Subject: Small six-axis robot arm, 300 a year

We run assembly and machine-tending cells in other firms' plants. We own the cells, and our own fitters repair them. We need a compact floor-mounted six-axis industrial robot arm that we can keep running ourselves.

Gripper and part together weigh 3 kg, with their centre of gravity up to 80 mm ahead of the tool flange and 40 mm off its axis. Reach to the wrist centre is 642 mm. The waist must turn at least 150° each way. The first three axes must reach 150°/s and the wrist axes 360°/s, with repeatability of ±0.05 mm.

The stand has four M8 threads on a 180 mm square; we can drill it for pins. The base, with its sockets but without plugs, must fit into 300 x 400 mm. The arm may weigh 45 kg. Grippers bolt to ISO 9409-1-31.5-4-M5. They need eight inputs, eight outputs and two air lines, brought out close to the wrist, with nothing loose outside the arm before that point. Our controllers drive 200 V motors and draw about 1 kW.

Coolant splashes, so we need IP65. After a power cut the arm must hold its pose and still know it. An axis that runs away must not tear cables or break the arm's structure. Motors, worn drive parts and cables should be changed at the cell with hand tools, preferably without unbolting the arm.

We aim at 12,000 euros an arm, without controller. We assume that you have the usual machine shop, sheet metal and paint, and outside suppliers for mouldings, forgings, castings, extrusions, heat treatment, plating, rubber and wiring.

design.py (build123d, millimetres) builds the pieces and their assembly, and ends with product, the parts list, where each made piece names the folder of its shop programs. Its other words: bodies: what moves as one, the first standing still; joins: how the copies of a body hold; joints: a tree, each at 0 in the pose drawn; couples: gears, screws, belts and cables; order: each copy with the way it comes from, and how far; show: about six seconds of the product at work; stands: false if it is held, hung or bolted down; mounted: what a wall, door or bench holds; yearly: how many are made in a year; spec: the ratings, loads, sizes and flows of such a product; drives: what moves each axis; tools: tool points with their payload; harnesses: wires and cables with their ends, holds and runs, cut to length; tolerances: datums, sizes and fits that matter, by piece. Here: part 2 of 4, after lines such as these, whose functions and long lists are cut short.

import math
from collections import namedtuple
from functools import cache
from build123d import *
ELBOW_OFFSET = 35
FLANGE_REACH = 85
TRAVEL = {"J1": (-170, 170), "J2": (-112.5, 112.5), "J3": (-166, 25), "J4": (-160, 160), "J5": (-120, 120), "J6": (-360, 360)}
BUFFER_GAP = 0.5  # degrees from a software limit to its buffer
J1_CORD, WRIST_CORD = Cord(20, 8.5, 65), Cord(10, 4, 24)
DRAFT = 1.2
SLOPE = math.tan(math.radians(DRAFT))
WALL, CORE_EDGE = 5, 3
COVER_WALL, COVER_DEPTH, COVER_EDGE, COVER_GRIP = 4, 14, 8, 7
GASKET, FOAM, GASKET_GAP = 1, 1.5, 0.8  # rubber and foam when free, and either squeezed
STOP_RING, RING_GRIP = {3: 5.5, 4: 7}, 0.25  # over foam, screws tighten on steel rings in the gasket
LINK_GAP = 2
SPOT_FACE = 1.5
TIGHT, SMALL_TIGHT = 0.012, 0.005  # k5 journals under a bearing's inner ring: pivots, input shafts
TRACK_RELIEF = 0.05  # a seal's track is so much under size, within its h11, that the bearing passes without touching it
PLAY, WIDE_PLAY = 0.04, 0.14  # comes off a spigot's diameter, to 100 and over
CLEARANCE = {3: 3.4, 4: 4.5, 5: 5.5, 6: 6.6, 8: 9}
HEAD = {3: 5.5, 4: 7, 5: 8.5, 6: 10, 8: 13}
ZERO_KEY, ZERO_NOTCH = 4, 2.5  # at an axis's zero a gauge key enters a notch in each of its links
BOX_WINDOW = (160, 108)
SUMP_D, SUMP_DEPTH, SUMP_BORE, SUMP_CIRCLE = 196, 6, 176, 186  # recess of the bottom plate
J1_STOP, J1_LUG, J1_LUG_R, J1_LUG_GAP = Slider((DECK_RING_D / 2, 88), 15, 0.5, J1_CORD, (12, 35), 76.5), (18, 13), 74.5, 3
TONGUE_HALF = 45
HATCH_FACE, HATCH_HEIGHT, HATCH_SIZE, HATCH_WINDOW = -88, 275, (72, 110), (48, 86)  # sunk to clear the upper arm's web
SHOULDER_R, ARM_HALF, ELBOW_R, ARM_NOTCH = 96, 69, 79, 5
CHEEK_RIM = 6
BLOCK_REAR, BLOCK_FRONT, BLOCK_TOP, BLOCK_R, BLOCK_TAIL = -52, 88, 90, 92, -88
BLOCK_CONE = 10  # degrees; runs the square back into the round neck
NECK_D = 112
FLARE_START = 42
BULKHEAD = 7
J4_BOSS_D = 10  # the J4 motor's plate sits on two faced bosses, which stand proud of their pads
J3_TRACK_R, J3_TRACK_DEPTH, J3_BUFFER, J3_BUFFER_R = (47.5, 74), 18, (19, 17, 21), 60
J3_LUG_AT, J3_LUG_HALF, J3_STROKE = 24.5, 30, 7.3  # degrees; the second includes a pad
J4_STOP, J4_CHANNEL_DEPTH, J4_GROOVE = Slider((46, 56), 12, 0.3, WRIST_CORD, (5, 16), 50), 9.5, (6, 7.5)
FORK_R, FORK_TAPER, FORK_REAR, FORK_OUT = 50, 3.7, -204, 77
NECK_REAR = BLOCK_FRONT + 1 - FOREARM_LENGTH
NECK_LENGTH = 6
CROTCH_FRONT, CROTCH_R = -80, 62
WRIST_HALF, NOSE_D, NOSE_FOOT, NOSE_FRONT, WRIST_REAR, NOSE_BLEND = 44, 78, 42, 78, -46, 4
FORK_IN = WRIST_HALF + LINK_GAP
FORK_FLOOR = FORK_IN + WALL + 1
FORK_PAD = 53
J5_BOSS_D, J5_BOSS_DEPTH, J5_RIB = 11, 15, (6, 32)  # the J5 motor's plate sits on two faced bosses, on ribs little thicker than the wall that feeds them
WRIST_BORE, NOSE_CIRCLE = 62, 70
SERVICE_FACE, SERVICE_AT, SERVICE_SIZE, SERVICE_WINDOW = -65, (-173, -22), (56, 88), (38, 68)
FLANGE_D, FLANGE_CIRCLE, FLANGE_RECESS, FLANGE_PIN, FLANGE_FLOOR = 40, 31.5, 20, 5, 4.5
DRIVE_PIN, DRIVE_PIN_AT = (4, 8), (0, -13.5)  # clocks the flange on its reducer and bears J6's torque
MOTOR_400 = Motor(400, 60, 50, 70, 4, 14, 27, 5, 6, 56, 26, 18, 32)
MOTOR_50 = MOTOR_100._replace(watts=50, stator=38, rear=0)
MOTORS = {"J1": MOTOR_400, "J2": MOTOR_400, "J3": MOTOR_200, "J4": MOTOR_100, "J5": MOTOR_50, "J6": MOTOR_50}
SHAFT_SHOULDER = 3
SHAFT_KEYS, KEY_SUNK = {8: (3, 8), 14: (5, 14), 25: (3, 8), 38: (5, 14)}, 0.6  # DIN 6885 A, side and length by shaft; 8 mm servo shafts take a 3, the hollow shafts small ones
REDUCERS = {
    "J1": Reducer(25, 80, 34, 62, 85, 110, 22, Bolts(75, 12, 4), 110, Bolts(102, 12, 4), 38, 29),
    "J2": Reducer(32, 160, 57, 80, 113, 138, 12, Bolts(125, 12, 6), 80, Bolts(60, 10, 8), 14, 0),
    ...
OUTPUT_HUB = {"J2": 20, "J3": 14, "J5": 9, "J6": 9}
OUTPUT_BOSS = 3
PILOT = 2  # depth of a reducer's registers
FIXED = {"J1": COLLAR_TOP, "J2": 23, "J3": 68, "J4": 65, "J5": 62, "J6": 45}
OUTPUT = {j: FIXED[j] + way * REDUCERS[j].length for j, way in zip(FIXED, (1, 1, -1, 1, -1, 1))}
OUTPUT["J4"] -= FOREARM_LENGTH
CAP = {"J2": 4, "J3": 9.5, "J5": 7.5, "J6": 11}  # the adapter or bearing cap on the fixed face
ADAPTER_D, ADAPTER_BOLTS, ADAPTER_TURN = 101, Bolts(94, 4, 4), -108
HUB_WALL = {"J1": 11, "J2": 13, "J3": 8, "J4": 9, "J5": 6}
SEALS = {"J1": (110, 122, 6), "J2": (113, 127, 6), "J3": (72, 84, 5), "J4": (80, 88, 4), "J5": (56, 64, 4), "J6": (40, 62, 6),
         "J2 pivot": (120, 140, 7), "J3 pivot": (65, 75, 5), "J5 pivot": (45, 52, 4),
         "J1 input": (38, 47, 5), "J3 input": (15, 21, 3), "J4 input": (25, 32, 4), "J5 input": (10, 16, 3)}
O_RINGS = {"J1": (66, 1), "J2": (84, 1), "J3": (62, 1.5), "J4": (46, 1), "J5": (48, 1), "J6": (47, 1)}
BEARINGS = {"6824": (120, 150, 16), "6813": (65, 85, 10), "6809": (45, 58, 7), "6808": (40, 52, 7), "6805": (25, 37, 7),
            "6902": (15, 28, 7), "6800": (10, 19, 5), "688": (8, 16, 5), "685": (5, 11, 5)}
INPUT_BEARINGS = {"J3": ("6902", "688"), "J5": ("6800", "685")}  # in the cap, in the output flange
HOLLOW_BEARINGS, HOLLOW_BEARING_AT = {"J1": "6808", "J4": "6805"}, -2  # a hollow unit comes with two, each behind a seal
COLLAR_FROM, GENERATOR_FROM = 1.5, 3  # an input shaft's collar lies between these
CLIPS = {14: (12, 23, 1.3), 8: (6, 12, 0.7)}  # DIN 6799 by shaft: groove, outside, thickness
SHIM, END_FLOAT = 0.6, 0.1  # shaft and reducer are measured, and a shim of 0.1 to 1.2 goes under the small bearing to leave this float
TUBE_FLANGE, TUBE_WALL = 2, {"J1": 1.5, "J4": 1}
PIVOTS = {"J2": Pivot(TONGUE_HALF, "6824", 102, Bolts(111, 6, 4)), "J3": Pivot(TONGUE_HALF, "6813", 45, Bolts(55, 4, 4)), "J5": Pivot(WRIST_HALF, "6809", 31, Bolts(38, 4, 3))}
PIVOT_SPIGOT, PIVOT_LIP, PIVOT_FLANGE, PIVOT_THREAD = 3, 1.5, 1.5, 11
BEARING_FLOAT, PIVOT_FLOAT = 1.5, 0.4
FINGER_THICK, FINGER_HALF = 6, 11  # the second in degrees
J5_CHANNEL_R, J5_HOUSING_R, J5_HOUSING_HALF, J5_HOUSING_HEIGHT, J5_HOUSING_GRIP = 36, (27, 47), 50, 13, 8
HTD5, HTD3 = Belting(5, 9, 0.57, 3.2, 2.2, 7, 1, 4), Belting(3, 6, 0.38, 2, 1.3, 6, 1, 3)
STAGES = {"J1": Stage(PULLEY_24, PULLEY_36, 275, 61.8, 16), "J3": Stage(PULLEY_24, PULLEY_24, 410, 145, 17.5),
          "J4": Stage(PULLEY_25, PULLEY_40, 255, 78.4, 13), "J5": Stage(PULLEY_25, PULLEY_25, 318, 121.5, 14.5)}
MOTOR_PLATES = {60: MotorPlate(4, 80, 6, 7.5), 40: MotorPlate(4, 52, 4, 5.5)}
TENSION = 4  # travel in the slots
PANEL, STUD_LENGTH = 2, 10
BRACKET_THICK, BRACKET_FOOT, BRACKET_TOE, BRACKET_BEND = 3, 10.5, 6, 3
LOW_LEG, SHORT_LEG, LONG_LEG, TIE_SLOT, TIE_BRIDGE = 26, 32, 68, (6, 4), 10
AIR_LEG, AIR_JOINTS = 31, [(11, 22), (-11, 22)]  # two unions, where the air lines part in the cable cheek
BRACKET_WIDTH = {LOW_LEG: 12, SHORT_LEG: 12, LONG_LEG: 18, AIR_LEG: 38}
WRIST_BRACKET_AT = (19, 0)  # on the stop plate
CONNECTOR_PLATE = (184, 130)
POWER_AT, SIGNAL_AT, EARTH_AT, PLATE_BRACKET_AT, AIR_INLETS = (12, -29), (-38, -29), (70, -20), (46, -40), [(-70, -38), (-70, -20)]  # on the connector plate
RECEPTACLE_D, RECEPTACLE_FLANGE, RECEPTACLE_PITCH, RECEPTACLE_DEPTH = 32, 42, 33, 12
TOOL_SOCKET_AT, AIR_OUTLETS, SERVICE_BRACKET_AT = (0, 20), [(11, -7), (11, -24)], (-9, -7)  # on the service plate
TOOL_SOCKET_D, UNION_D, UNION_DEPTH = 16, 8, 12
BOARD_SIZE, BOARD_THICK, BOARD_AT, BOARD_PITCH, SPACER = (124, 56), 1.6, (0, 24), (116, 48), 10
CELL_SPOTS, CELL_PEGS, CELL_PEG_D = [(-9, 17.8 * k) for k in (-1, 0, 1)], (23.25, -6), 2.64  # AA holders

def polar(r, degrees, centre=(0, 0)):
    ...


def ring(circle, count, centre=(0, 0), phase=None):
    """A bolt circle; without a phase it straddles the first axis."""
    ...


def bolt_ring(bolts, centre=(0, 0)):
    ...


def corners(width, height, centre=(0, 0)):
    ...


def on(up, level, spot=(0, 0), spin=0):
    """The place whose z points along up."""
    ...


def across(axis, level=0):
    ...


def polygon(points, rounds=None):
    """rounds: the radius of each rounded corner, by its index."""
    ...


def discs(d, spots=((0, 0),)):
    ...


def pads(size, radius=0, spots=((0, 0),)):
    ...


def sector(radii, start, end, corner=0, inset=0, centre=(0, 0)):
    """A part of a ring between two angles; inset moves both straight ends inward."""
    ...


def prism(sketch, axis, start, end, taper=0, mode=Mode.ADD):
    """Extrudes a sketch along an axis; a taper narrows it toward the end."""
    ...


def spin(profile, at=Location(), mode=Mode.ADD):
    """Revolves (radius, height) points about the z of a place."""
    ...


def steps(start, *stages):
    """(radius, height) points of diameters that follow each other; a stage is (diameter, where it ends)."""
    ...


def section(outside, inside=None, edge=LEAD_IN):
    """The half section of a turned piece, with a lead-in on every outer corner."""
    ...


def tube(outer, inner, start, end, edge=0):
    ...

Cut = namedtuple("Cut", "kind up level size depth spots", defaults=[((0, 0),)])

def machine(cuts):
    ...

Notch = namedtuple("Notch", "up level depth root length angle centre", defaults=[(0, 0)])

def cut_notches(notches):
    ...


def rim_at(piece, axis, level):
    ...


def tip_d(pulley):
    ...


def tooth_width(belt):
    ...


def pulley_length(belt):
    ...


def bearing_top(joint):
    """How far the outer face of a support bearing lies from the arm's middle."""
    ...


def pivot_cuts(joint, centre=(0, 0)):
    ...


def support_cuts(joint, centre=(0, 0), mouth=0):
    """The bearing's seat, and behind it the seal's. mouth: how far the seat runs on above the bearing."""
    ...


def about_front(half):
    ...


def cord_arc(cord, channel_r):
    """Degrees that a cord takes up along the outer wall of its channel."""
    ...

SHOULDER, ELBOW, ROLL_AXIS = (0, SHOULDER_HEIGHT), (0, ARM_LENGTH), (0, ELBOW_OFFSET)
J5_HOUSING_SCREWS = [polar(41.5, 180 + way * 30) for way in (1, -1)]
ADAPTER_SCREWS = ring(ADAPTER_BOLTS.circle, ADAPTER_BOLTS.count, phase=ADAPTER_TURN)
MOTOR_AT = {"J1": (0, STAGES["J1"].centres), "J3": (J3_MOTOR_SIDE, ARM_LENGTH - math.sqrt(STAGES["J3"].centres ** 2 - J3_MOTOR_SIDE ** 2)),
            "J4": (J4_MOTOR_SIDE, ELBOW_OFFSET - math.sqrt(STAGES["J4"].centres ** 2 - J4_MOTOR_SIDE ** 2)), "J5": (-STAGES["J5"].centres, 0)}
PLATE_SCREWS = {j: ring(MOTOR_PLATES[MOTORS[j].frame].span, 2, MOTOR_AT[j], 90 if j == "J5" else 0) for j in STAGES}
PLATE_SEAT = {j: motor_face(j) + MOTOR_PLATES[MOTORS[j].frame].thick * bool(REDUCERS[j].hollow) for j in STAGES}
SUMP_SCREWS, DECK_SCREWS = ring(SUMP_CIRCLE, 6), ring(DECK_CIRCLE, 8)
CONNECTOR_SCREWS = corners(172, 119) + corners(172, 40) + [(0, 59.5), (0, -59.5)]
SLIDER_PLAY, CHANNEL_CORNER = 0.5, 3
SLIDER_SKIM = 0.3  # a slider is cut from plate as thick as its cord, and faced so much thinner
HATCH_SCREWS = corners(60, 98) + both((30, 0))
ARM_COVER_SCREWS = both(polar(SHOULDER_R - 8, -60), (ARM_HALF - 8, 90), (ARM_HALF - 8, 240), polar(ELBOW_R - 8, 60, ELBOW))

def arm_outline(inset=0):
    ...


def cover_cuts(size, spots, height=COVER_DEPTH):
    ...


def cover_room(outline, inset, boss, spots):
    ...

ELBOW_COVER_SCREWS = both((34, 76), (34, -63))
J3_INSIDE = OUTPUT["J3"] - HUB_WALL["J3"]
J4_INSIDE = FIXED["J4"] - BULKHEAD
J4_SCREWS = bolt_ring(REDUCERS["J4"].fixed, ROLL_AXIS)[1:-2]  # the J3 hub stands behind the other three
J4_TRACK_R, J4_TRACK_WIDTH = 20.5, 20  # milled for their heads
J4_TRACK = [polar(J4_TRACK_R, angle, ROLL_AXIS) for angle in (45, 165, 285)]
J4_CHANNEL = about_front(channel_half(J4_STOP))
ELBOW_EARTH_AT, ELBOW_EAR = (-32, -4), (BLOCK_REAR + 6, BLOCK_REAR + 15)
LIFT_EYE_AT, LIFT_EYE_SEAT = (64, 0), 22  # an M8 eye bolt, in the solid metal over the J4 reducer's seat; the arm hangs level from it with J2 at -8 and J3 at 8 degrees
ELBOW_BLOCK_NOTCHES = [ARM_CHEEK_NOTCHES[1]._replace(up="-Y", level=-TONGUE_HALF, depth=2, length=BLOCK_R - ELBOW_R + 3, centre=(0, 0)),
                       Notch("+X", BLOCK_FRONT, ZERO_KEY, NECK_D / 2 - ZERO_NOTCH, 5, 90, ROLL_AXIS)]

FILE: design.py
ELBOW_BLOCK_CUTS = [
    Cut("seat", "+Y", TONGUE_HALF, SEALS["J3"][1], SEALS["J3"][2]),
    Cut("bore", "+Y", TONGUE_HALF - SEALS["J3"][2], REDUCERS["J3"].body + 3, TONGUE_HALF - SEALS["J3"][2] - OUTPUT["J3"] - PILOT),
    Cut("seat", "+Y", OUTPUT["J3"] + PILOT, REDUCERS["J3"].output, PILOT),
    Cut("drill", "+Y", OUTPUT["J3"], CLEARANCE[5], HUB_WALL["J3"], bolt_ring(REDUCERS["J3"].driven)),
    Cut("thread", "+Y", OUTPUT["J3"], 4, HUB_WALL["J3"]),
    *pivot_cuts("J3"),
    Cut("bore", "-Y", J3_INSIDE - SPOT_FACE, PIVOTS["J3"].bore - 1, SPOT_FACE),
    Cut("seat", "+X", BLOCK_FRONT, SEALS["J4"][1], SEALS["J4"][2], [ROLL_AXIS]),
    Cut("bore", "+X", BLOCK_FRONT - SEALS["J4"][2], REDUCERS["J4"].flange + 2, 13, [ROLL_AXIS]),
    Cut("seat", "+X", FIXED["J4"] + 6, REDUCERS["J4"].body, 6, [ROLL_AXIS]),
    Cut("bore", "+X", FIXED["J4"], 44, BULKHEAD + SPOT_FACE, [ROLL_AXIS]),
    Cut("drill", "+X", FIXED["J4"], CLEARANCE[3], BULKHEAD, J4_SCREWS),
    Cut("tap", "-X", BLOCK_REAR, 4, 10, ELBOW_COVER_SCREWS),
    Cut("thread", "-X", ELBOW_EAR[0], 4, ELBOW_EAR[1] - ELBOW_EAR[0], [ELBOW_EARTH_AT]),
    Cut("bore", "+Z", BLOCK_TOP, LIFT_EYE_SEAT, SPOT_FACE, [LIFT_EYE_AT]),
    Cut("tap", "+Z", BLOCK_TOP - SPOT_FACE, 8, 13.5, [LIFT_EYE_AT]),
]
J4_PLATE_THREADS = Cut("tap", "-X", PLATE_SEAT["J4"], 4, 10, PLATE_SCREWS["J4"])


def block_outline(inset=0):
    with BuildSketch() as outline:
        Circle(BLOCK_R - inset)
        Rectangle(2 * BLOCK_R, BLOCK_R, align=(Align.CENTER, Align.MIN))
        add(polygon([(-BLOCK_R, -BLOCK_R - 1), (BLOCK_R, -BLOCK_R - 1), (BLOCK_R, BLOCK_TOP - inset), (-BLOCK_R, BLOCK_TOP - inset)]), mode=Mode.INTERSECT)
        add(pads((2 * (BLOCK_FRONT + 2 - inset), 3 * BLOCK_R)), mode=Mode.INTERSECT)
    return outline.sketch


@cache
def block_shoulders(inset=0):
    """What the neck's cone takes off the block's upper corners."""
    front = NECK_D / 2 + 1 - inset
    with BuildPart() as waste:
        prism(pads((200, 100), 0, [(0, 50)]), "X", 0, BLOCK_FRONT + 5)
        spin([(0, 0), (front + BLOCK_FRONT * math.tan(math.radians(BLOCK_CONE)), 0), (front, BLOCK_FRONT), (front, BLOCK_FRONT + 5), (0, BLOCK_FRONT + 5)], on("+X", 0, ROLL_AXIS, -90), Mode.SUBTRACT)
        prism(pads((2 * TONGUE_HALF + 1, 2 * ELBOW_OFFSET)), "X", 0, BLOCK_FRONT + 5, mode=Mode.SUBTRACT)
    return waste.part


@cache
def elbow_block_outside():
    wide, back = NECK_D / 2 + 3, 180 + TRAVEL["J3"][0] - J3_STROKE
    edge = polar(ARM_HALF + LINK_GAP + 1, back)
    thrown_back = polygon([(0, 0), edge, polar(150, back + 90, edge), (0, 150)])
    with BuildSketch() as eaves:  # rounds the two top edges
        add(pads((120, 40), 0, [(0, BLOCK_TOP)]))
        add(polygon([(TONGUE_HALF + 0.3, 0), (TONGUE_HALF + 0.3, BLOCK_TOP - 0.6), (0, BLOCK_TOP + 1), (-TONGUE_HALF - 0.3, BLOCK_TOP - 0.6), (-TONGUE_HALF - 0.3, 0)], {1: 8, 3: 8}), mode=Mode.SUBTRACT)
    with BuildPart() as block:
        prism(block_outline(), "Y", 0, wide + 2, DRAFT)
        mirror(about=Plane.XZ)
        plan = [(BLOCK_REAR, TONGUE_HALF), (FLARE_START, TONGUE_HALF), (BLOCK_FRONT, wide)]
        prism(polygon(plan + [(x, -y) for x, y in plan[::-1]]), "Z", -200, 200, mode=Mode.INTERSECT)
        add(block_shoulders(), mode=Mode.SUBTRACT)
        prism(eaves.sketch, "X", BLOCK_REAR, FLARE_START - 1, mode=Mode.SUBTRACT)
        for way in (1, -1):  # where the cheeks pass
            for swept in (discs(2 * (ELBOW_R + LINK_GAP) + 1), polygon([(0, 0), (0, -150), (150, -150), polar(150, 14)]), thrown_back):
                prism(swept, "Y", way * (wide + 1), way * TONGUE_HALF, 2, Mode.SUBTRACT)
        lug = sector((J3_TRACK_R[0] + LINK_GAP, J3_TRACK_R[1] - LINK_GAP), J3_LUG_AT - J3_LUG_HALF, J3_LUG_AT + J3_LUG_HALF, 2, J3_BUFFER[2])
        prism(lug, "Y", -TONGUE_HALF, -TONGUE_HALF - J3_TRACK_DEPTH, DRAFT)
    return block.part


@cache
def elbow_block_room():
    half = TONGUE_HALF - WALL
    with BuildPart() as room:
        prism(block_outline(WALL + 0.5), "Y", -half, half)
        prism(polygon([(BLOCK_REAR, -100), (BLOCK_FRONT - WALL, -100), (BLOCK_FRONT - WALL, -28), (BLOCK_FRONT - J4_CHANNEL_DEPTH - WALL, -24), (FIXED["J4"], -10), (J4_INSIDE - SPOT_FACE, 0), (J4_INSIDE - SPOT_FACE, 100), (BLOCK_REAR, 100)]), "Y", -half, half, mode=Mode.INTERSECT)
        fillet([e for way in (1, -1) for e in rim_at(room, "Y", way * half) if (e @ 0.5).X > BLOCK_REAR + 1], CORE_EDGE)
        add(block_shoulders(WALL), mode=Mode.SUBTRACT)
        hub = REDUCERS["J3"].body / 2
        spin([(0, J3_INSIDE - SPOT_FACE), (hub - 9, J3_INSIDE - SPOT_FACE), (hub - 4, OUTPUT["J3"] - 3), (hub + 6, OUTPUT["J3"] - 3), (hub + 13, half + 1), (0, half + 1)], on("+Y", 0), Mode.SUBTRACT)
        prism(discs(PIVOTS["J3"].bolts.circle + 17), "Y", -half, PIVOT_SPIGOT + PIVOT_THREAD - TONGUE_HALF, 15, Mode.SUBTRACT)
        for y, z in ELBOW_COVER_SCREWS:
            prism(pads((24, 30), 6, [(y + math.copysign(6, y), z + math.copysign(9, z))]), "X", BLOCK_REAR, BLOCK_REAR + 16, mode=Mode.SUBTRACT)
        for y, z in PLATE_SCREWS["J4"]:
            prism(pads((32, 13), 5, [(y + math.copysign(10, y), z)]), "X", PLATE_SEAT["J4"] + SPOT_FACE, PLATE_SEAT["J4"] + 16, mode=Mode.SUBTRACT)
        prism(discs(J4_BOSS_D, PLATE_SCREWS["J4"]), "X", PLATE_SEAT["J4"], PLATE_SEAT["J4"] + SPOT_FACE, mode=Mode.SUBTRACT)
        prism(pads((26, 14), 6, [(ELBOW_EARTH_AT[0] - 6, ELBOW_EARTH_AT[1])]), "X", *ELBOW_EAR, mode=Mode.SUBTRACT)
    return room.part


@cache
def make_elbow_block():
    with BuildSketch() as track:
        SlotArc(Edge.make_three_point_arc(*J4_TRACK), J4_TRACK_WIDTH)
    with BuildPart() as block:
        add(elbow_block_outside())
        add(elbow_block_room(), mode=Mode.SUBTRACT)
        prism(track.sketch, "X", J4_INSIDE - SPOT_FACE, J4_INSIDE, mode=Mode.SUBTRACT)
        prism(sector(J4_STOP.radii, *J4_CHANNEL, CHANNEL_CORNER, centre=ROLL_AXIS), "X", BLOCK_FRONT, BLOCK_FRONT - J4_CHANNEL_DEPTH, mode=Mode.SUBTRACT)
        machine([*ELBOW_BLOCK_CUTS, J4_PLATE_THREADS])
        cut_notches(ELBOW_BLOCK_NOTCHES)
    return block.part


TAIL_HEIGHT = BLOCK_REAR - BLOCK_TAIL - 1
TAIL_FOOT, TAIL_TOP = -round(math.sqrt(BLOCK_R ** 2 - BLOCK_REAR ** 2)) + 1, BLOCK_TOP - 1
ELBOW_COVER_CUTS = cover_cuts(4, ELBOW_COVER_SCREWS, TAIL_HEIGHT - 8)


@cache
def tail_dome(inset=0):
    half, height = TONGUE_HALF - inset, TAIL_HEIGHT - inset
    foot, top = TAIL_FOOT + 1.5 * inset, TAIL_TOP - 1.4 * inset
    with BuildPart() as dome:
        prism(polygon([(foot - 10, -10), (top + 9, -10), (top - 0.9 * height, height), (foot + height, height)], {2: 30 - inset, 3: 30 - inset}), "X", -TONGUE_HALF - 1, TONGUE_HALF + 1)
        prism(polygon([(-half - 0.3, -10), (half + 0.3, -10), (half - 1.2, 40), (1.2 - half, 40)]), "Y", -120, 120, mode=Mode.INTERSECT)
        fillet([e for e in dome.edges() if abs((e @ 0.5).X) > half - 3 and (e @ 0.5).Z > -9], 7 - inset)
        split(bisect_by=Plane.XY)
        if inset:
            for x, y in ELBOW_COVER_SCREWS:
                prism(pads((28, 34), 7, [(x + math.copysign(6, x), y + math.copysign(9, y))]), "Z", height, 0, 2, Mode.SUBTRACT)
    return dome.part


@cache
def elbow_cover_shell():
    with BuildPart() as cover:
        add(tail_dome())
        add(tail_dome(COVER_WALL), mode=Mode.SUBTRACT)
    return cover.part


@cache
def make_elbow_cover():
    with BuildPart() as cover:
        add(elbow_cover_shell())
        machine(ELBOW_COVER_CUTS)
    return cover.part


# ================================================================ forearm
def fork_half(x):
    """Half the forearm's height at x."""
    return FORK_R / math.cos(math.radians(FORK_TAPER)) - x * math.tan(math.radians(FORK_TAPER))


FORK_SIDE_SCREWS = [(x, way * round(fork_half(x) - 7)) for x in (-36, -110, -184) for way in (1, -1)]
FORK_NOSE_SCREWS, FORK_REAR_SCREW = [polar(FORK_R - 6, way * 42) for way in (1, -1)], (FORK_REAR + 6, 0)
FORK_COVER_SCREWS = [*FORK_SIDE_SCREWS, *FORK_NOSE_SCREWS, FORK_REAR_SCREW]  # 75 apart at most, all round
J5_SEAT = FIXED["J5"] - REDUCERS["J5"].flange_thick
FORK_BRACKET_AT, FORK_EARTHS = (-70, 20), {"fork": (-70, -2), "forearm": (-70, -24)}
FOREARM_NOTCHES = [ELBOW_BLOCK_NOTCHES[1]._replace(up="-X", level=NECK_REAR, centre=(0, 0)), Notch("-Z", -FORK_R - 0.5, ZERO_NOTCH + 0.5, FORK_IN - 2, ZERO_KEY, -90)]
SERVICE_SCREWS, J5_HOUSING_PAD = corners(46, 78), (-21, 0)
J4_GROOVE_HALF = TRAVEL["J4"][1]  # the pin's play in it is the gap to the buffer
FOREARM_CUTS = [
    Cut("seat", "-X", NECK_REAR, REDUCERS["J4"].output, OUTPUT["J4"] - NECK_REAR),
    Cut("bore", "-X", OUTPUT["J4"], REDUCERS["J4"].shaft + 10, TUBE_FLANGE),
    Cut("bore", "-X", OUTPUT["J4"] + TUBE_FLANGE, REDUCERS["J4"].hollow - 0.8, HUB_WALL["J4"] - TUBE_FLANGE),
    Cut("thread", "-X", OUTPUT["J4"], 3, HUB_WALL["J4"], bolt_ring(REDUCERS["J4"].driven)),
    Cut("bore", "+Y", J5_SEAT + 2, REDUCERS["J5"].flange + 3, 2),
    Cut("seat", "+Y", J5_SEAT, REDUCERS["J5"].body, J5_SEAT - FORK_IN),
    Cut("thread", "+Y", J5_SEAT, 3, J5_SEAT - FORK_IN, bolt_ring(REDUCERS["J5"].fixed)),
    Cut("bore", "+Y", PLATE_SEAT["J5"], MOTORS["J5"].frame + 3, J5_BOSS_DEPTH + SPOT_FACE, [MOTOR_AT["J5"]]),  # the motor's way between the bosses
    Cut("tap", "+Y", PLATE_SEAT["J5"], 4, 10, PLATE_SCREWS["J5"]),
    Cut("tap", "+Y", FORK_OUT, 3, 9, FORK_COVER_SCREWS),
    Cut("bore", "-Y", -bearing_top("J5") - 2, 2 * J5_CHANNEL_R + 4, 2),
    Cut("bore", "-Y", -bearing_top("J5") - 2, 2 * J5_CHANNEL_R + 4, 2, [J5_HOUSING_PAD]),
    *support_cuts("J5"),
    Cut("tap", "-Y", -bearing_top("J5"), 4, 9, J5_HOUSING_SCREWS),
    Cut("bore", "-Y", -FORK_PAD - 2, 24, 2, [FORK_BRACKET_AT, *FORK_EARTHS.values()]),
    Cut("thread", "-Y", -FORK_PAD, 4, FORK_PAD - FORK_IN, [FORK_BRACKET_AT, *FORK_EARTHS.values()]),
    Cut("tap", "-Y", -FORK_OUT, 3, 9, FORK_COVER_SCREWS),
    Cut("thread", "-Z", SERVICE_FACE, 3, 11, [(SERVICE_AT[0] + u, SERVICE_AT[1] + v) for u, v in SERVICE_SCREWS]),
]


def fork_outline(inset=0, corner=12):
    rear = FORK_REAR + inset
    high, (x, z) = fork_half(rear) - inset / math.cos(math.radians(FORK_TAPER)), polar(FORK_R - inset, 90 - FORK_TAPER)
    with BuildSketch() as outline:
        with BuildLine():
            Polyline((x, z), (rear, high), (rear, -high), (x, -z))
            ThreePointArc((x, -z), (FORK_R - inset, 0), (x, z))
        make_face()
        if corner:
            fillet(outline.vertices().group_by(Axis.X)[0], corner - inset)
    return outline.sketch


def fork_gap(inset=0):
    """Side view of the room between the cheeks, ahead of the round crotch."""
    centre = CROTCH_FRONT - CROTCH_R
    with BuildSketch() as outline:
        add(polygon([(centre, -70), (70, -70), (70, 70), (centre, 70)]))
        add(discs(2 * (CROTCH_R - inset), [(centre, 0)]), mode=Mode.SUBTRACT)
    return outline.sketch


@cache
def fork_slot():
    flare = FORK_IN + 70 * SLOPE
    with BuildPart() as slot:
        prism(fork_gap(), "Y", -FORK_OUT, FORK_OUT)
        prism(polygon([(FORK_IN, 0), (flare, 70), (-flare, 70), (-FORK_IN, 0), (-flare, -70), (flare, -70)]), "X", FORK_REAR, 70, mode=Mode.INTERSECT)
    return slot.part


def neck_blend(half_width, half_height, start, d, end):
    """Lofts the forearm's square back into its round neck."""
    corner = math.degrees(math.atan2(half_height, half_width))
    angles = [corner, 180 - corner, 180 + corner, 360 - corner, 360 + corner]
    square = Wire.make_polygon([(half_width, half_height), (-half_width, half_height), (-half_width, -half_height), (half_width, -half_height)])
    circle = Wire([Edge.make_three_point_arc(*(polar(d / 2, t) for t in (a, (a + b) / 2, b))) for a, b in zip(angles, angles[1:])])
    loft([across("X", start) * Face(square), across("X", end) * Face(circle)])


@cache
def forearm_outside():
    with BuildPart() as forearm:
        prism(fork_outline(0, 0), "Y", -FORK_OUT, FORK_OUT)
        neck_blend(FORK_OUT, fork_half(FORK_REAR), FORK_REAR, NECK_D, NECK_REAR + NECK_LENGTH)
        extrude(forearm.faces().sort_by(Axis.X)[0], NECK_LENGTH)
        add(fork_slot(), mode=Mode.SUBTRACT)
        prism(pads((SERVICE_SIZE[0] + 2, SERVICE_SIZE[1] + 2), 6, [SERVICE_AT]), "Z", SERVICE_FACE + 8, SERVICE_FACE, 3)
    return forearm.part


@cache
def forearm_room():
    with BuildPart() as room:
        prism(fork_outline(WALL), "Y", -FORK_OUT, FORK_OUT)
        neck_blend(FORK_OUT - 6, fork_half(FORK_REAR) - 8, FORK_REAR + WALL + 3, NECK_D - 16, OUTPUT["J4"] + HUB_WALL["J4"])
        prism(fork_gap(WALL), "Y", -FORK_FLOOR, FORK_FLOOR, mode=Mode.SUBTRACT)
        prism(discs(2 * FORK_R - 4), "Y", -bearing_top("J5") - 2, J5_SEAT + 2, mode=Mode.SUBTRACT)
        prism(discs(20, [FORK_BRACKET_AT, *FORK_EARTHS.values()]), "Y", -FORK_IN - 2, -FORK_PAD - 2, mode=Mode.SUBTRACT)
        for way in (1, -1):
            prism(pads((10, 16), 4.5, [(x, z + math.copysign(3, z)) for x, z in FORK_SIDE_SCREWS]), "Y", way * FORK_OUT, way * (FORK_FLOOR - 1), mode=Mode.SUBTRACT)
            prism(discs(10, FORK_NOSE_SCREWS), "Y", way * FORK_OUT, way * FORK_FLOOR, mode=Mode.SUBTRACT)
            prism(pads((16, 10), 4.5, [(FORK_REAR_SCREW[0] - 3, 0)]), "Y", way * FORK_OUT, way * (FORK_OUT - 15), mode=Mode.SUBTRACT)
        ribs = pads(J5_RIB, 0, [(x, z + math.copysign(J5_RIB[1] / 2, z)) for x, z in PLATE_SCREWS["J5"]])
        for outline, below in ((discs(J5_BOSS_D, PLATE_SCREWS["J5"]), 0), (ribs, SPOT_FACE)):
            prism(outline, "Y", PLATE_SEAT["J5"] - below, PLATE_SEAT["J5"] - J5_BOSS_DEPTH, mode=Mode.SUBTRACT)
        prism(pads(SERVICE_WINDOW, 5, [SERVICE_AT]), "Z", SERVICE_FACE, -40)
    return room.part


@cache
def make_forearm():
    with BuildSketch() as groove:  # J4's stop pin runs in it
        SlotArc(Edge.make_three_point_arc(*(polar(J4_STOP.pin_r, -90 + t * J4_GROOVE_HALF) for t in (-1, 0, 1))), J4_GROOVE[0])
    with BuildPart() as forearm:
        add(forearm_outside())
        add(forearm_room(), mode=Mode.SUBTRACT)
        prism(groove.sketch, "X", NECK_REAR, NECK_REAR + J4_GROOVE[1], mode=Mode.SUBTRACT)
        machine(FOREARM_CUTS)
        cut_notches(FOREARM_NOTCHES)
    return forearm.part


J5_CORD_FROM = TRAVEL["J5"][1] + BUFFER_GAP + FINGER_HALF
J5_CORD_TO = J5_CORD_FROM + cord_arc(WRIST_CORD, J5_CHANNEL_R)
# radii and angles of the cords' two channels, which are open to the finger; the forearm closes them from below
J5_CHANNELS = [((J5_HOUSING_R[0] - 2 * CHANNEL_CORNER, J5_CHANNEL_R), angles) for angles in ((170 - J5_HOUSING_HALF, J5_CORD_TO), (360 - J5_CORD_TO, 190 + J5_HOUSING_HALF))]
J5_HOUSING_CUTS = [Cut("bore", "+Z", J5_HOUSING_HEIGHT, HEAD[4] + 1, J5_HOUSING_HEIGHT - J5_HOUSING_GRIP, J5_HOUSING_SCREWS), Cut("drill", "-Z", 0, CLEARANCE[4], J5_HOUSING_HEIGHT, J5_HOUSING_SCREWS)]


@cache
def make_j5_stop_housing():
    with BuildPart() as housing:
        prism(sector(J5_HOUSING_R, 180 - J5_HOUSING_HALF, 180 + J5_HOUSING_HALF), "Z", 0, J5_HOUSING_HEIGHT)
        for radii, angles in J5_CHANNELS:
            prism(sector(radii, *angles, CHANNEL_CORNER), "Z", 0, WRIST_CORD.d + SLIDER_PLAY, mode=Mode.SUBTRACT)
        machine(J5_HOUSING_CUTS)
    return housing.part


FOREARM_COVER_CUTS = cover_cuts(3, FORK_COVER_SCREWS)


@cache
def forearm_cover_room():
    return cover_room(fork_outline, WALL, 13, FORK_COVER_SCREWS)


@cache
def forearm_cover_shell():
    with BuildPart() as cover:
        prism(fork_outline(), "Z", 0, COVER_DEPTH, 2)
        fillet(rim_at(cover, "Z", COVER_DEPTH), COVER_EDGE)
        add(forearm_cover_room(), mode=Mode.SUBTRACT)
    return cover.part


@cache
def make_forearm_cover():
    with BuildPart() as cover:
        add(forearm_cover_shell())
        machine(FOREARM_COVER_CUTS)  # sunk screws
    return cover.part


# ================================================================ wrist
NOSE_SCREWS = ring(NOSE_CIRCLE, 4, phase=0)
CAP_SCREWS = ring(NOSE_CIRCLE, 4)
J5_INSIDE = OUTPUT["J5"] - HUB_WALL["J5"]
WRIST_HOUSING_NOTCHES = [Notch("-Y", -WRIST_HALF, ZERO_KEY, FORK_R - ZERO_NOTCH, 3, -90)]
WRIST_HOUSING_CUTS = [
    Cut("seat", "+Y", WRIST_HALF, SEALS["J5"][1], SEALS["J5"][2]),
    Cut("bore", "+Y", WRIST_HALF - SEALS["J5"][2], REDUCERS["J5"].body + 2, 1),
    Cut("seat", "+Y", OUTPUT["J5"] + PILOT, REDUCERS["J5"].output, PILOT),
    Cut("drill", "+Y", OUTPUT["J5"], CLEARANCE[4], HUB_WALL["J5"], bolt_ring(REDUCERS["J5"].driven)),
    *pivot_cuts("J5"),
    Cut("bore", "-Y", J5_INSIDE - 2, PIVOTS["J5"].bore - 0.4, 2),
    Cut("seat", "+X", NOSE_FOOT, WRIST_BORE, 16),
    Cut("tap", "+X", NOSE_FOOT, 3, 9, NOSE_SCREWS),
    Cut("bore", "-X", WRIST_REAR, WRIST_BORE, 16),
    Cut("tap", "-X", WRIST_REAR, 3, 9, CAP_SCREWS),
]


@cache
def wrist_cross():
    """Barrel and nose, blended, before their ends are cut to length."""
    with BuildPart() as cross:
        for d, axis in ((2 * FORK_R, "Y"), (NOSE_D, "X")):
            prism(discs(d), axis, -FORK_R - 10, FORK_R + 10)
        fillet([edge for edge in cross.edges() if edge.geom_type not in (GeomType.LINE, GeomType.CIRCLE)], NOSE_BLEND)
    return cross.part


@cache
def wrist_housing_outside():
    with BuildPart() as wrist:
        add(wrist_cross())
        prism(pads((2 * WRIST_HALF, 200)), "X", WRIST_REAR, NOSE_FOOT, mode=Mode.INTERSECT)
    return wrist.part


@cache
def wrist_housing_room():
    with BuildPart() as room:
        prism(discs(2 * (FORK_R - WALL)), "Y", 2 - J5_INSIDE, J5_INSIDE - 2)
        prism(pads((200, 200)), "X", WRIST_REAR + 15, NOSE_FOOT - 15, mode=Mode.INTERSECT)
        fillet(room.edges(), CORE_EDGE)
    return room.part


@cache
def make_wrist_housing():
    with BuildPart() as wrist:
        add(wrist_housing_outside())
        add(wrist_housing_room(), mode=Mode.SUBTRACT)
        machine(WRIST_HOUSING_CUTS)
        cut_notches(WRIST_HOUSING_NOTCHES)
    return wrist.part


# ================================================================ turned pieces, each about its own z
def lathe_piece(profile, cuts=(), notches=()):
    with BuildPart() as piece:
        spin(profile)
        machine(cuts)
        cut_notches(notches)
    return piece.part


def spigot(d):
    return d - (PLAY if d <= 100 else WIDE_PLAY)


def register_d(joint):
    return REDUCERS[joint].pitch_d + 2


def motor_holes(motor):
    return ring(motor.circle, motor.screws, phase=45)


def cap_outside(joint, d):
    return steps(-CAP[joint], (d, 0), (spigot(register_d(joint)), PILOT - 0.2))


def cap_cuts(joint):
    bolts = REDUCERS[joint].fixed
    return [Cut("drill", "-Z", -CAP[joint], CLEARANCE[bolts.size], CAP[joint], bolt_ring(bolts))]


# The J2 motor draws out through the pivot with its adapter and wave generator, while the arm stays on:
# the base's harness is first unplugged in the cable cheek, untied, and drawn back into the turret by way of the hatch
J2_ADAPTER = section(cap_outside("J2", ADAPTER_D), steps(-CAP["J2"], (MOTOR_400.pilot, PILOT - 0.2)), 0.3)
J2_ADAPTER_CUTS = [Cut("drill", "-Z", -CAP["J2"], CLEARANCE[4], CAP["J2"], ADAPTER_SCREWS), Cut("thread", "-Z", -CAP["J2"], 4, CAP["J2"] + PILOT - 0.2, motor_holes(MOTOR_400))]


@cache
def make_j2_adapter():
    return lathe_piece(J2_ADAPTER, J2_ADAPTER_CUTS)


def bearing_cap_profile(joint):
    _, outer, width = BEARINGS[INPUT_BEARINGS[joint][0]]
    inside = steps(-CAP[joint], (SEALS[f"{joint} input"][1], COLLAR_FROM - width - END_FLOAT), (outer, PILOT - 0.2))
    return section(cap_outside(joint, REDUCERS[joint].flange), inside, 0.3)


@cache
def make_j3_bearing_cap():
    return lathe_piece(bearing_cap_profile("J3"), cap_cuts("J3"))


@cache
def make_j5_bearing_cap():
    return lathe_piece(bearing_cap_profile("J5"), cap_cuts("J5"))


def hub_face(joint):
    """Where the driven pulley's hub ends, toward its reducer."""
    return STAGES[joint].driven.belt.hub - STAGES[joint].start


def key_middle(d, face, way=1):
    """Of a key that begins just inside a hub's face."""
    return face + way * (SHAFT_KEYS[d][1] / 2 + 0.5)


def key_outline(d):
    side, length = SHAFT_KEYS[d]
    with BuildSketch() as outline:
        SlotOverall(length, side, rotation=90)
    return outline.sketch


def key_seat(d, z):
    return on("+X", d / 2 - KEY_SUNK * SHAFT_KEYS[d][0], (0, z))


@cache
def make_key(d):
    return sheet_piece(Blank(key_outline(d), SHAFT_KEYS[d][0]))


def keyway(d, z):
    add(key_seat(d, z) * make_key(d), mode=Mode.SUBTRACT)


def keyed_bore(d):
    side = SHAFT_KEYS[d][0]
    with BuildSketch() as outline:
        Circle(d / 2)
        Rectangle(d / 2 + (1 - KEY_SUNK) * side + 0.3, side, align=(Align.MIN, Align.CENTER))
    return outline.sketch


def input_keys(joint):
    """Under the pulley and under the wave generator."""
    d = REDUCERS[joint].shaft
    return key_middle(d, hub_face(joint), -1), key_middle(d, GENERATOR_FROM)

def generator_hub(joint):
    """From and to: between collar and clip on an input shaft, between shoulder and end washer on a motor's."""
    if joint in INPUT_BEARINGS:
        return GENERATOR_FROM, GENERATOR_FROM + SHAFT_KEYS[REDUCERS[joint].shaft][1] + 1
    return SHAFT_SHOULDER - CAP[joint], MOTORS[joint].reach - CAP[joint] + 0.5


def clip_groove(joint):
    """Diameter, from and to."""
    (groove, _, thick), start = CLIPS[REDUCERS[joint].shaft], generator_hub(joint)[1]
    return groove, start, start + thick + 0.05


def shim_size(joint):
    """Outside and bore; it touches the inner ring only."""
    bore = BEARINGS[INPUT_BEARINGS[joint][1]][0]
    return bore + 1.8, bore + 0.1


def ground_rounds(joint):
    """Diameter, from and to of an input shaft's seal track, which is induction hardened, and of its two journals; all are plunge ground."""
    big, small = (BEARINGS[name] for name in INPUT_BEARINGS[joint])
    seat, neck = COLLAR_FROM - big[2], REDUCERS[joint].length - OUTPUT_HUB[joint]
    return [(big[0] - TRACK_RELIEF, hub_face(joint), seat), (big[0] + SMALL_TIGHT, seat, COLLAR_FROM), (small[0] + SMALL_TIGHT, neck - SHIM, neck + small[2])]


def input_shaft_profile(joint, stock=0):
    """stock: what the lathe leaves over the nominal diameter of each ground round."""
    track, journal, pilot = ((round(d) + stock if stock else d, end) for d, _, end in ground_rounds(joint))
    d, shoulder, neck = REDUCERS[joint].shaft - PLAY / 2, hub_face(joint), REDUCERS[joint].length - OUTPUT_HUB[joint]
    return section(steps(shoulder - pulley_length(STAGES[joint].driven.belt), (d, shoulder), track, journal, (round(journal[0]) + 2.5, GENERATOR_FROM),
                         (d, neck - 1.5), (shim_size(joint)[0], neck - SHIM), pilot), edge=0.3)


def input_shaft(joint):
    d = REDUCERS[joint].shaft
    with BuildPart() as shaft:
        spin(input_shaft_profile(joint))
        spin(tube(d, *clip_groove(joint)), mode=Mode.SUBTRACT)
        for z in input_keys(joint):
            keyway(d, z)
    return shaft.part


@cache
def make_j3_input_shaft():
    return input_shaft("J3")


@cache
def make_j5_input_shaft():
    return input_shaft("J5")


def inner_ring_d(bearing):
    bore, outer, _ = BEARINGS[bearing]
    return round(bore + 0.32 * (outer - bore), 1)


def pivot_length(joint):
    return bearing_top(joint) - PIVOTS[joint].side + PIVOT_SPIGOT + PIVOT_FLANGE


def pivot_flange_d(joint):
    return math.floor(inner_ring_d(PIVOTS[joint].bearing))


def pivot_profile(joint):
    pivot, length = PIVOTS[joint], pivot_length(joint)
    return section(steps(0, (BEARINGS[pivot.bearing][0] - 1 - PIVOT_FLOAT, PIVOT_SPIGOT + 1), (BEARINGS[pivot.bearing][0] + TIGHT, length - PIVOT_FLANGE), (pivot_flange_d(joint), length)), steps(0, (pivot.bore, length)))


def pivot_holes(joint):
    bolts = PIVOTS[joint].bolts
    return [Cut("drill", "+Z", pivot_length(joint), CLEARANCE[bolts.size], pivot_length(joint), bolt_ring(bolts))]


@cache
def make_j2_pivot():
    return lathe_piece(pivot_profile("J2"), pivot_holes("J2"))


@cache
def make_j3_pivot():
    return lathe_piece(pivot_profile("J3"), pivot_holes("J3"))


@cache
def make_j5_pivot():
    return lathe_piece(pivot_profile("J5"), pivot_holes("J5"))


def hollow_shaft_end(joint):
    return -STAGES[joint].start - tooth_width(STAGES[joint].driven.belt)


def cable_tube_profile(joint):
    unit, start = REDUCERS[joint], hollow_shaft_end(joint) - 3
    d, end = unit.hollow - 1, unit.length + HUB_WALL[joint] + 1
    return section(steps(start, (d, unit.length), (unit.shaft + 9, unit.length + TUBE_FLANGE), (d, end)), steps(start, (d - 2 * TUBE_WALL[joint], end)), 0.35)


@cache
def make_j1_cable_tube():
    return lathe_piece(cable_tube_profile("J1"))


@cache
def make_j4_cable_tube():
    return lathe_piece(cable_tube_profile("J4"))


NOSE_TOP, NOSE_GRIP = NOSE_FRONT - FIXED["J6"], 32.5
NOSE_EARTH_AT = (-25.5, 0)
WRIST_NOSE = section(steps(-CAP["J6"], (WRIST_BORE - PLAY, NOSE_FOOT - FIXED["J6"]), (NOSE_D, NOSE_TOP)), steps(-CAP["J6"], (MOTOR_50.pilot, 0), (REDUCERS["J6"].body, NOSE_TOP)), 0.3)
WRIST_NOSE_CUTS = [
    Cut("bore", "+Z", NOSE_TOP, HEAD[3] + 0.5, NOSE_FRONT - NOSE_FOOT - NOSE_GRIP, NOSE_SCREWS),
    Cut("drill", "-Z", NOSE_FOOT - FIXED["J6"], CLEARANCE[3], NOSE_GRIP, NOSE_SCREWS),
    Cut("thread", "-Z", -CAP["J6"], 3, CAP["J6"], bolt_ring(REDUCERS["J6"].fixed)),
    Cut("tap", "-Z", -CAP["J6"], 4, 7.6, [*motor_holes(MOTOR_50), NOSE_EARTH_AT]),
]
WRIST_NOSE_NOTCHES = [Notch("+Z", NOSE_TOP, ZERO_KEY, NOSE_D / 2 - ZERO_NOTCH, 3, 135)]


@cache
def make_wrist_nose():
    return lathe_piece(WRIST_NOSE, WRIST_NOSE_CUTS, WRIST_NOSE_NOTCHES)


FLANGE_TOP = FLANGE_REACH - OUTPUT["J6"]
TOOL_FLANGE = section(steps(-PILOT, (FLANGE_D, FLANGE_TOP)), steps(-PILOT, (REDUCERS["J6"].output, 0), (0, FLANGE_FLOOR), (FLANGE_RECESS, FLANGE_TOP)))
TOOL_FLANGE_CUTS = [
    Cut("tap", "+Z", FLANGE_TOP, 5, 8, ring(FLANGE_CIRCLE, 4)),
    Cut("ream", "+Z", FLANGE_TOP, FLANGE_PIN, 7, [(0, FLANGE_CIRCLE / 2)]),  # it also takes the gauge whose key enters the nose's zero notch
    Cut("drill", "+Z", FLANGE_FLOOR, CLEARANCE[3], FLANGE_FLOOR, bolt_ring(REDUCERS["J6"].driven)),
]
DRIVE_SLOT = Notch("-Z", 0, DRIVE_PIN[1] / 2 + 0.5, -DRIVE_PIN_AT[1] - DRIVE_PIN[0] / 2 - 0.5, 1, -90)  # the register centres the flange, so the pin is free along the radius


@cache
def make_tool_flange():
    return lathe_piece(TOOL_FLANGE, TOOL_FLANGE_CUTS, [DRIVE_SLOT])


# ================================================================ sheet pieces
Blank = namedtuple("Blank", "outline thick cuts", defaults=[()])


def pierced(outline, *holes):
    with BuildSketch() as blank:
        add(outline)
        for hole in holes:
            add(hole, mode=Mode.SUBTRACT)
    return blank.sketch


def sheet_piece(blank):
    with BuildPart() as piece:
        extrude(blank.outline, blank.thick, dir=(0, 0, 1))
        machine(blank.cuts)
    return piece.part


def motor_plate_blank(motor):
    plate = MOTOR_PLATES[motor.frame]
    with BuildSketch() as outline:
        RectangleRounded(motor.frame, motor.frame, 4)
        RectangleRounded(plate.span + 2 * plate.ear, 2 * plate.ear + TENSION, 4)
        Circle(motor.pilot / 2 + 0.15, mode=Mode.SUBTRACT)
        with GridLocations(plate.span, 0, 2, 1):
            SlotCenterToCenter(TENSION, CLEARANCE[plate.screw], rotation=90, mode=Mode.SUBTRACT)
    return Blank(outline.sketch, plate.thick, [Cut("thread", "+Z", plate.thick, 4, plate.thick, ring(motor.circle, 4))])


def stop_plate_blank():
    pivot = PIVOTS["J5"]
    with BuildSketch() as outline:
        Circle(pivot_flange_d("J5") / 2)
        add(sector((pivot.bore / 2, J5_CHANNEL_R - 1), -FINGER_HALF, FINGER_HALF, 1))
    return Blank(pierced(outline.sketch, discs(pivot.bore)), FINGER_THICK, [Cut("drill", "+Z", FINGER_THICK, CLEARANCE[pivot.bolts.size], FINGER_THICK, bolt_ring(pivot.bolts)),
                                                                            Cut("thread", "+Z", FINGER_THICK, 4, FINGER_THICK, [WRIST_BRACKET_AT])])


def stop_slider_blank(stop):
    outline, thick = sector((stop.radii[0] + stop.play, stop.radii[1] - stop.play), *about_front(stop.half), stop.cord.d / 10), stop.cord.d - SLIDER_SKIM
    return Blank(outline, thick, [Cut("ream", "+Z", thick, stop.pin[0], thick, [(0, -stop.pin_r)])])


def bottom_plate_blank():
    return Blank(pierced(discs(SUMP_D - 1), discs(CLEARANCE[3], SUMP_SCREWS)), PANEL)


RECEPTACLE_HOLES = corners(RECEPTACLE_PITCH, RECEPTACLE_PITCH)
RECEPTACLE_SEAT, RECEPTACLE_BACK = -PANEL - GASKET_GAP, -PANEL - GASKET_GAP - 4
RECEPTACLE_SCREWS = [spot for centre in (POWER_AT, SIGNAL_AT) for spot in corners(RECEPTACLE_PITCH, RECEPTACLE_PITCH, centre)]
SPACER_D, SPACER_SPOTS = 4.2, corners(*BOARD_PITCH, BOARD_AT)


def connector_plate_blank():
    outline = pierced(pads(CONNECTOR_PLATE, 4), discs(CLEARANCE[4], CONNECTOR_SCREWS), discs(CLEARANCE[3], RECEPTACLE_SCREWS),
                      discs(RECEPTACLE_D + 0.5, [POWER_AT, SIGNAL_AT]), discs(UNION_D + 0.4, AIR_INLETS))
    return Blank(outline, PANEL, [Cut("drill", "+Z", PANEL, 4, PANEL, [EARTH_AT, PLATE_BRACKET_AT]), Cut("drill", "+Z", PANEL, SPACER_D, PANEL, SPACER_SPOTS)])


def turret_panel_blank():
    return Blank(pierced(pads(HATCH_SIZE, 5), discs(CLEARANCE[3], HATCH_SCREWS)), PANEL)


def service_plate_blank():
    outline = pierced(pads(SERVICE_SIZE, 5), discs(CLEARANCE[3], SERVICE_SCREWS), discs(TOOL_SOCKET_D + 0.4, [TOOL_SOCKET_AT]), discs(UNION_D + 0.4, AIR_OUTLETS))
    return Blank(outline, PANEL, [Cut("drill", "+Z", PANEL, 4, PANEL, [SERVICE_BRACKET_AT])])


def wrist_cover_blank():
    return Blank(pierced(discs(NOSE_D), discs(CLEARANCE[3], CAP_SCREWS)), PANEL)


def gasket_blank(outer, inner, size, spots):
    opening = pierced(inner, discs(CLEARANCE[size] + 6.2, spots))
    return Blank(pierced(outer, opening, discs(CLEARANCE[size], spots)), GASKET)


def foam_blank(outer, inner, size, spots):
    """Closed-cell foam, soft enough for a sheet or a long cover to squeeze it evenly between its screws."""
    opening = pierced(inner, discs(STOP_RING[size] + 6.2, spots))
    return Blank(pierced(outer, opening, discs(STOP_RING[size] - RING_GRIP, spots)), FOAM)


def arm_gasket_blank():
    return foam_blank(arm_outline(1), arm_outline(CHEEK_RIM), 4, ARM_COVER_SCREWS)


def forearm_gasket_blank():
    return gasket_blank(fork_outline(), fork_outline(WALL), 3, FORK_COVER_SCREWS)


def elbow_gasket_blank():
    height, middle = TAIL_TOP - TAIL_FOOT, [(0, (TAIL_TOP + TAIL_FOOT) / 2)]
    return gasket_blank(pads((2 * TONGUE_HALF, height), 7, middle), pads((2 * (TONGUE_HALF - WALL), height - 2 * WALL), 20, middle), 4, ELBOW_COVER_SCREWS)


def bottom_gasket_blank():
    return foam_blank(discs(SUMP_D - 0.5), discs(SUMP_BORE), 3, SUMP_SCREWS)


def connector_gasket_blank():
    return foam_blank(pads(CONNECTOR_PLATE, 4), pads(BOX_WINDOW, 6), 4, CONNECTOR_SCREWS)


def receptacle_gasket_blank():
    return gasket_blank(pads((RECEPTACLE_FLANGE,) * 2, 4), discs(RECEPTACLE_D + 0.5), 3, RECEPTACLE_HOLES)


def turret_gasket_blank():
    return foam_blank(pads(HATCH_SIZE, 5), pads(HATCH_WINDOW, 8), 3, HATCH_SCREWS)


def service_gasket_blank():
    return foam_blank(pads(SERVICE_SIZE, 5), pads(SERVICE_WINDOW, 5), 3, SERVICE_SCREWS)


def wrist_gasket_blank():
    return foam_blank(discs(NOSE_D), discs(WRIST_BORE), 3, CAP_SCREWS)


@cache
def make_motor_plate_60():
    return sheet_piece(motor_plate_blank(MOTOR_400))


@cache
def make_motor_plate_40():
    return sheet_piece(motor_plate_blank(MOTOR_50))


@cache
def make_j1_stop_slider():
    return sheet_piece(stop_slider_blank(J1_STOP))


@cache
def make_j4_stop_slider():
    return sheet_piece(stop_slider_blank(J4_STOP))


@cache
def make_j5_stop_plate():
    return sheet_piece(stop_plate_blank())


@cache
def make_bottom_plate():
    return sheet_piece(bottom_plate_blank())


@cache
def make_connector_plate():
    return sheet_piece(connector_plate_blank())


@cache
def make_turret_panel():
    return sheet_piece(turret_panel_blank())


@cache
def make_service_plate():
    return sheet_piece(service_plate_blank())


@cache
def make_wrist_cover():
    return sheet_piece(wrist_cover_blank())


@cache
def make_arm_gasket():
    return sheet_piece(arm_gasket_blank())


@cache
def make_forearm_gasket():
    return sheet_piece(forearm_gasket_blank())


@cache
def make_elbow_gasket():
    return sheet_piece(elbow_gasket_blank())


@cache
def make_bottom_gasket():
    return sheet_piece(bottom_gasket_blank())


@cache
def make_connector_gasket():
    return sheet_piece(connector_gasket_blank())


@cache
def make_receptacle_gasket():
    return sheet_piece(receptacle_gasket_blank())


@cache
def make_turret_gasket():
    return sheet_piece(turret_gasket_blank())


@cache
def make_service_gasket():
    return sheet_piece(service_gasket_blank())


@cache
def make_wrist_gasket():
    return sheet_piece(wrist_gasket_blank())


def leg_holes(leg):
    return discs(UNION_D + 0.4, AIR_JOINTS) if leg == AIR_LEG else pads(TIE_SLOT, 1, [(0, leg - TIE_BRIDGE - TIE_SLOT[1] / 2)])


def cable_bracket(leg):
    outer, t = BRACKET_BEND + BRACKET_THICK, BRACKET_THICK
    with BuildPart() as bracket:
        side = polygon([(-BRACKET_TOE, 0), (BRACKET_FOOT, 0), (BRACKET_FOOT, leg), (BRACKET_FOOT - t, leg), (BRACKET_FOOT - t, t), (-BRACKET_TOE, t)], {1: outer, 4: BRACKET_BEND})
        prism(side, "Y", -BRACKET_WIDTH[leg] / 2, BRACKET_WIDTH[leg] / 2)
        prism(leg_holes(leg), "X", 0, BRACKET_FOOT, mode=Mode.SUBTRACT)
        prism(discs(CLEARANCE[4]), "Z", 0, t, mode=Mode.SUBTRACT)
    return bracket.part


@cache
def make_low_cable_bracket():
    return cable_bracket(LOW_LEG)


@cache
def make_short_cable_bracket():
    return cable_bracket(SHORT_LEG)


@cache
def make_long_cable_bracket():
    return cable_bracket(LONG_LEG)


@cache
def make_air_bracket():
    return cable_bracket(AIR_LEG)


@cache
def make_battery_board():
    pegs = [(x + way * CELL_PEGS[0], y + way * CELL_PEGS[1]) for x, y in CELL_SPOTS for way in (1, -1)]
    return sheet_piece(Blank(pierced(pads(BOARD_SIZE), discs(3.2, corners(*BOARD_PITCH)), discs(CELL_PEG_D, pegs)), BOARD_THICK))


# ================================================================ bought parts
def motor_outline(motor, flange=False):
    with BuildSketch() as outline:
        Rectangle(motor.frame, motor.frame)
        Circle(motor.circle / 2 + (4 if flange else 0), mode=Mode.INTERSECT)
        add(discs(CLEARANCE[4], motor_holes(motor)) if flange else discs(9, ring(motor.circle, 4)), mode=Mode.SUBTRACT)
    return outline.sketch


def encoder_r(motor):
    return motor.frame / 4 + 5


def motor_sockets(motor):
    """Mouths of the power socket (Micro-Fit 2x3) and the encoder's (JST GH 6); z points out and x along the pins."""
    back = -motor.stator - motor.brake
    if motor.rear is None:
        return on("+X", motor.frame / 2, (0, back + 8)), on("+X", encoder_r(motor) + 1, (0, back - motor.encoder / 2))
    return [on("-Z", back - motor.rear, (encoder_r(motor) + 5.5, y), 90) for y in (5.5, -6)]


def motor_key(motor):
    return key_middle(motor.shaft, motor.reach - pulley_length(HTD5 if motor.frame == 60 else HTD3))


@cache
def make_motor_stator(motor):
    with BuildPart() as stator:
        prism(motor_outline(motor, True), "Z", 0, -motor.flange)
        prism(motor_outline(motor), "Z", -motor.flange, -motor.stator)
        spin(section(steps(0, (motor.pilot, 2.5))))
        spin(section(steps(-motor.stator, (motor.shaft - 2.94, 5 - motor.stator), (motor.rotor + 1, -9), (motor.shaft + 2.06, 3)), edge=0), mode=Mode.SUBTRACT)
    return stator.part


@cache
def make_motor_rotor(motor):
    tail, rear = motor.shaft - 3, -motor.stator - motor.brake
    with BuildPart() as rotor:  # code disc, brake disc, magnets, shaft
        spin(section(steps(rear - 4, (0.5 * motor.frame, rear - 3), (tail, -motor.stator - 5), (0.62 * motor.frame, -motor.stator - 2), (tail, 5.1 - motor.stator), (motor.rotor, -9.1),
                           (motor.shaft + 2, SHAFT_SHOULDER), (motor.shaft, motor.reach)), edge=0.3))
        keyway(motor.shaft, motor_key(motor))
        prism(discs(motor.end), "Z", motor.reach, motor.reach - 2 * motor.end, mode=Mode.SUBTRACT)
    return rotor.part


@cache
def make_motor_brake(motor):
    back = -motor.stator - motor.brake
    with BuildPart() as brake:
        prism(motor_outline(motor), "Z", -motor.stator, back)
        spin(section(steps(back, (motor.shaft - 2, -motor.stator - 5.3), (0.62 * motor.frame + 2, -motor.stator)), edge=0), mode=Mode.SUBTRACT)
        if motor.rear is not None:
            prism(pads((9, 23.5), 1, [(encoder_r(motor) + 5.5, 0)]), "Z", back + 10, back - motor.rear)
        socket_pockets(motor)
    return brake.part


def socket_pockets(motor):
    for mouth, size, depth in zip(motor_sockets(motor), ((10.2, 7.2), (9.1, 4.4)), (6, 3)):
        extrude(mouth * pads(size), -depth, mode=Mode.SUBTRACT)


@cache
def make_motor_encoder(motor):
    front = -motor.stator - motor.brake
    with BuildPart() as encoder:
        prism(discs(2 * encoder_r(motor)), "Z", front, front - motor.encoder)
        fillet(rim_at(encoder, "Z", front - motor.encoder), 3)
        if motor.rear is None:
            prism(pads((12, 7), 0, [(0, front - motor.encoder / 2)]), "X", 0, encoder_r(motor) + 1)
            socket_pockets(motor)
        prism(discs(0.5 * motor.frame + 3), "Z", front, front - motor.encoder + 5, mode=Mode.SUBTRACT)
    return encoder.part


def hub_d(pulley):
    return round(tip_d(pulley)) + 4


@cache
def make_pulley(pulley, flanged=False):  # the hobbed HTD grooves are drawn without their tip radii
    belt, teeth_end = pulley.belt, pulley.belt.hub + tooth_width(pulley.belt)
    with BuildSketch() as grooves:
        with PolarLocations(tip_d(pulley) / 2 - belt.depth + belt.groove, pulley.teeth):
            SlotOverall(2 * belt.groove, belt.groove)
    with BuildPart() as piece:
        spin(section(steps(0, (hub_d(pulley), belt.hub), (tip_d(pulley), teeth_end), *[(hub_d(pulley), pulley_length(belt))] * flanged), edge=0.3))
        prism(grooves.sketch, "Z", belt.hub, teeth_end, mode=Mode.SUBTRACT)
        prism(keyed_bore(pulley.bore), "Z", 0, pulley_length(belt), mode=Mode.SUBTRACT)
        machine([Cut("thread", up, hub_d(pulley) / 2, belt.screw, hub_d(pulley) / 2, [(0, belt.hub / 2)]) for up in ("+X", "+Y")])
    return piece.part


def mesh_width(unit):
    return round(unit.pitch_d / 5)


def race_d(unit):
    return max(unit.output + 4, unit.pitch_d + 1)


def hollow_seats(joint):
    """Where a hollow unit's first seal, its two input bearings and its second seal begin."""
    seal, width, end = SEALS[f"{joint} input"][2], BEARINGS[HOLLOW_BEARINGS[joint]][2], REDUCERS[joint].length
    return HOLLOW_BEARING_AT - seal, HOLLOW_BEARING_AT, end - seal - width, end - seal


@cache
def make_hollow_bearing(joint):
    bore, outer, width = BEARINGS[HOLLOW_BEARINGS[joint]]
    return lathe_piece(tube(outer, bore + 0.08, 0, width, 0.3))


def roller_track(joint, play=0):
    """The square section, stood on its corner, in which the crossed rollers run."""
    unit = REDUCERS[joint]
    width = (unit.flange_thick if unit.hollow else OUTPUT_HUB[joint]) - OUTPUT_BOSS
    r, z = (unit.body if unit.hollow else race_d(unit)) / 2, unit.length - OUTPUT_BOSS - width / 2
    half = min(width / 2 - 0.8, unit.size / 5) + play
    return [(r - half, z), (r, z - half), (r + half, z), (r, z + half)]


@cache
def make_cross_rollers(joint):
    return lathe_piece(roller_track(joint))


def thread_depth(bolts):
    return 1.5 * bolts.size + (1.5 if bolts.circle < 50 else 3)


@cache
def make_circular_spline(joint):
    unit, (ring_bore, cord) = REDUCERS[joint], O_RINGS[joint]
    end, bolts = unit.length - OUTPUT_BOSS, unit.fixed
    with BuildPart() as spline:
        if unit.hollow:
            (boss, seat, _, _), outer = hollow_seats(joint), BEARINGS[HOLLOW_BEARINGS[joint]][1]
            spin(section(steps(boss, (outer + 6, 0), (unit.body, end)),
                         steps(boss, (SEALS[f"{joint} input"][1], seat), (outer, 5), (unit.pitch_d + 0.1, 6 + mesh_width(unit)), (unit.pitch_d + 3, end)), 0.3))
            prism(discs(bolts.size, bolt_ring(bolts)), "Z", 0, thread_depth(bolts), mode=Mode.SUBTRACT)
        else:
            outside = steps(0, (unit.flange, unit.flange_thick), (unit.body, end)) if unit.flange > unit.body else steps(0, (unit.body, end))
            spin(section(outside, steps(0, (register_d(joint) - (joint == "J6"), PILOT), (unit.pitch_d + 0.1, GENERATOR_FROM + mesh_width(unit)), (race_d(unit) + 0.08, end)), 0.3))
            prism(discs(CLEARANCE[bolts.size], bolt_ring(bolts)), "Z", 0, unit.flange_thick, mode=Mode.SUBTRACT)
        if joint == "J2":
            prism(discs(ADAPTER_BOLTS.size, ADAPTER_SCREWS), "Z", 0, thread_depth(ADAPTER_BOLTS) + 1, mode=Mode.SUBTRACT)
        spin(tube(ring_bore + 2.4 * cord, ring_bore - 0.4 * cord, 0, 0.78 * cord), mode=Mode.SUBTRACT)
        spin(roller_track(joint), mode=Mode.SUBTRACT)
    return spline.part
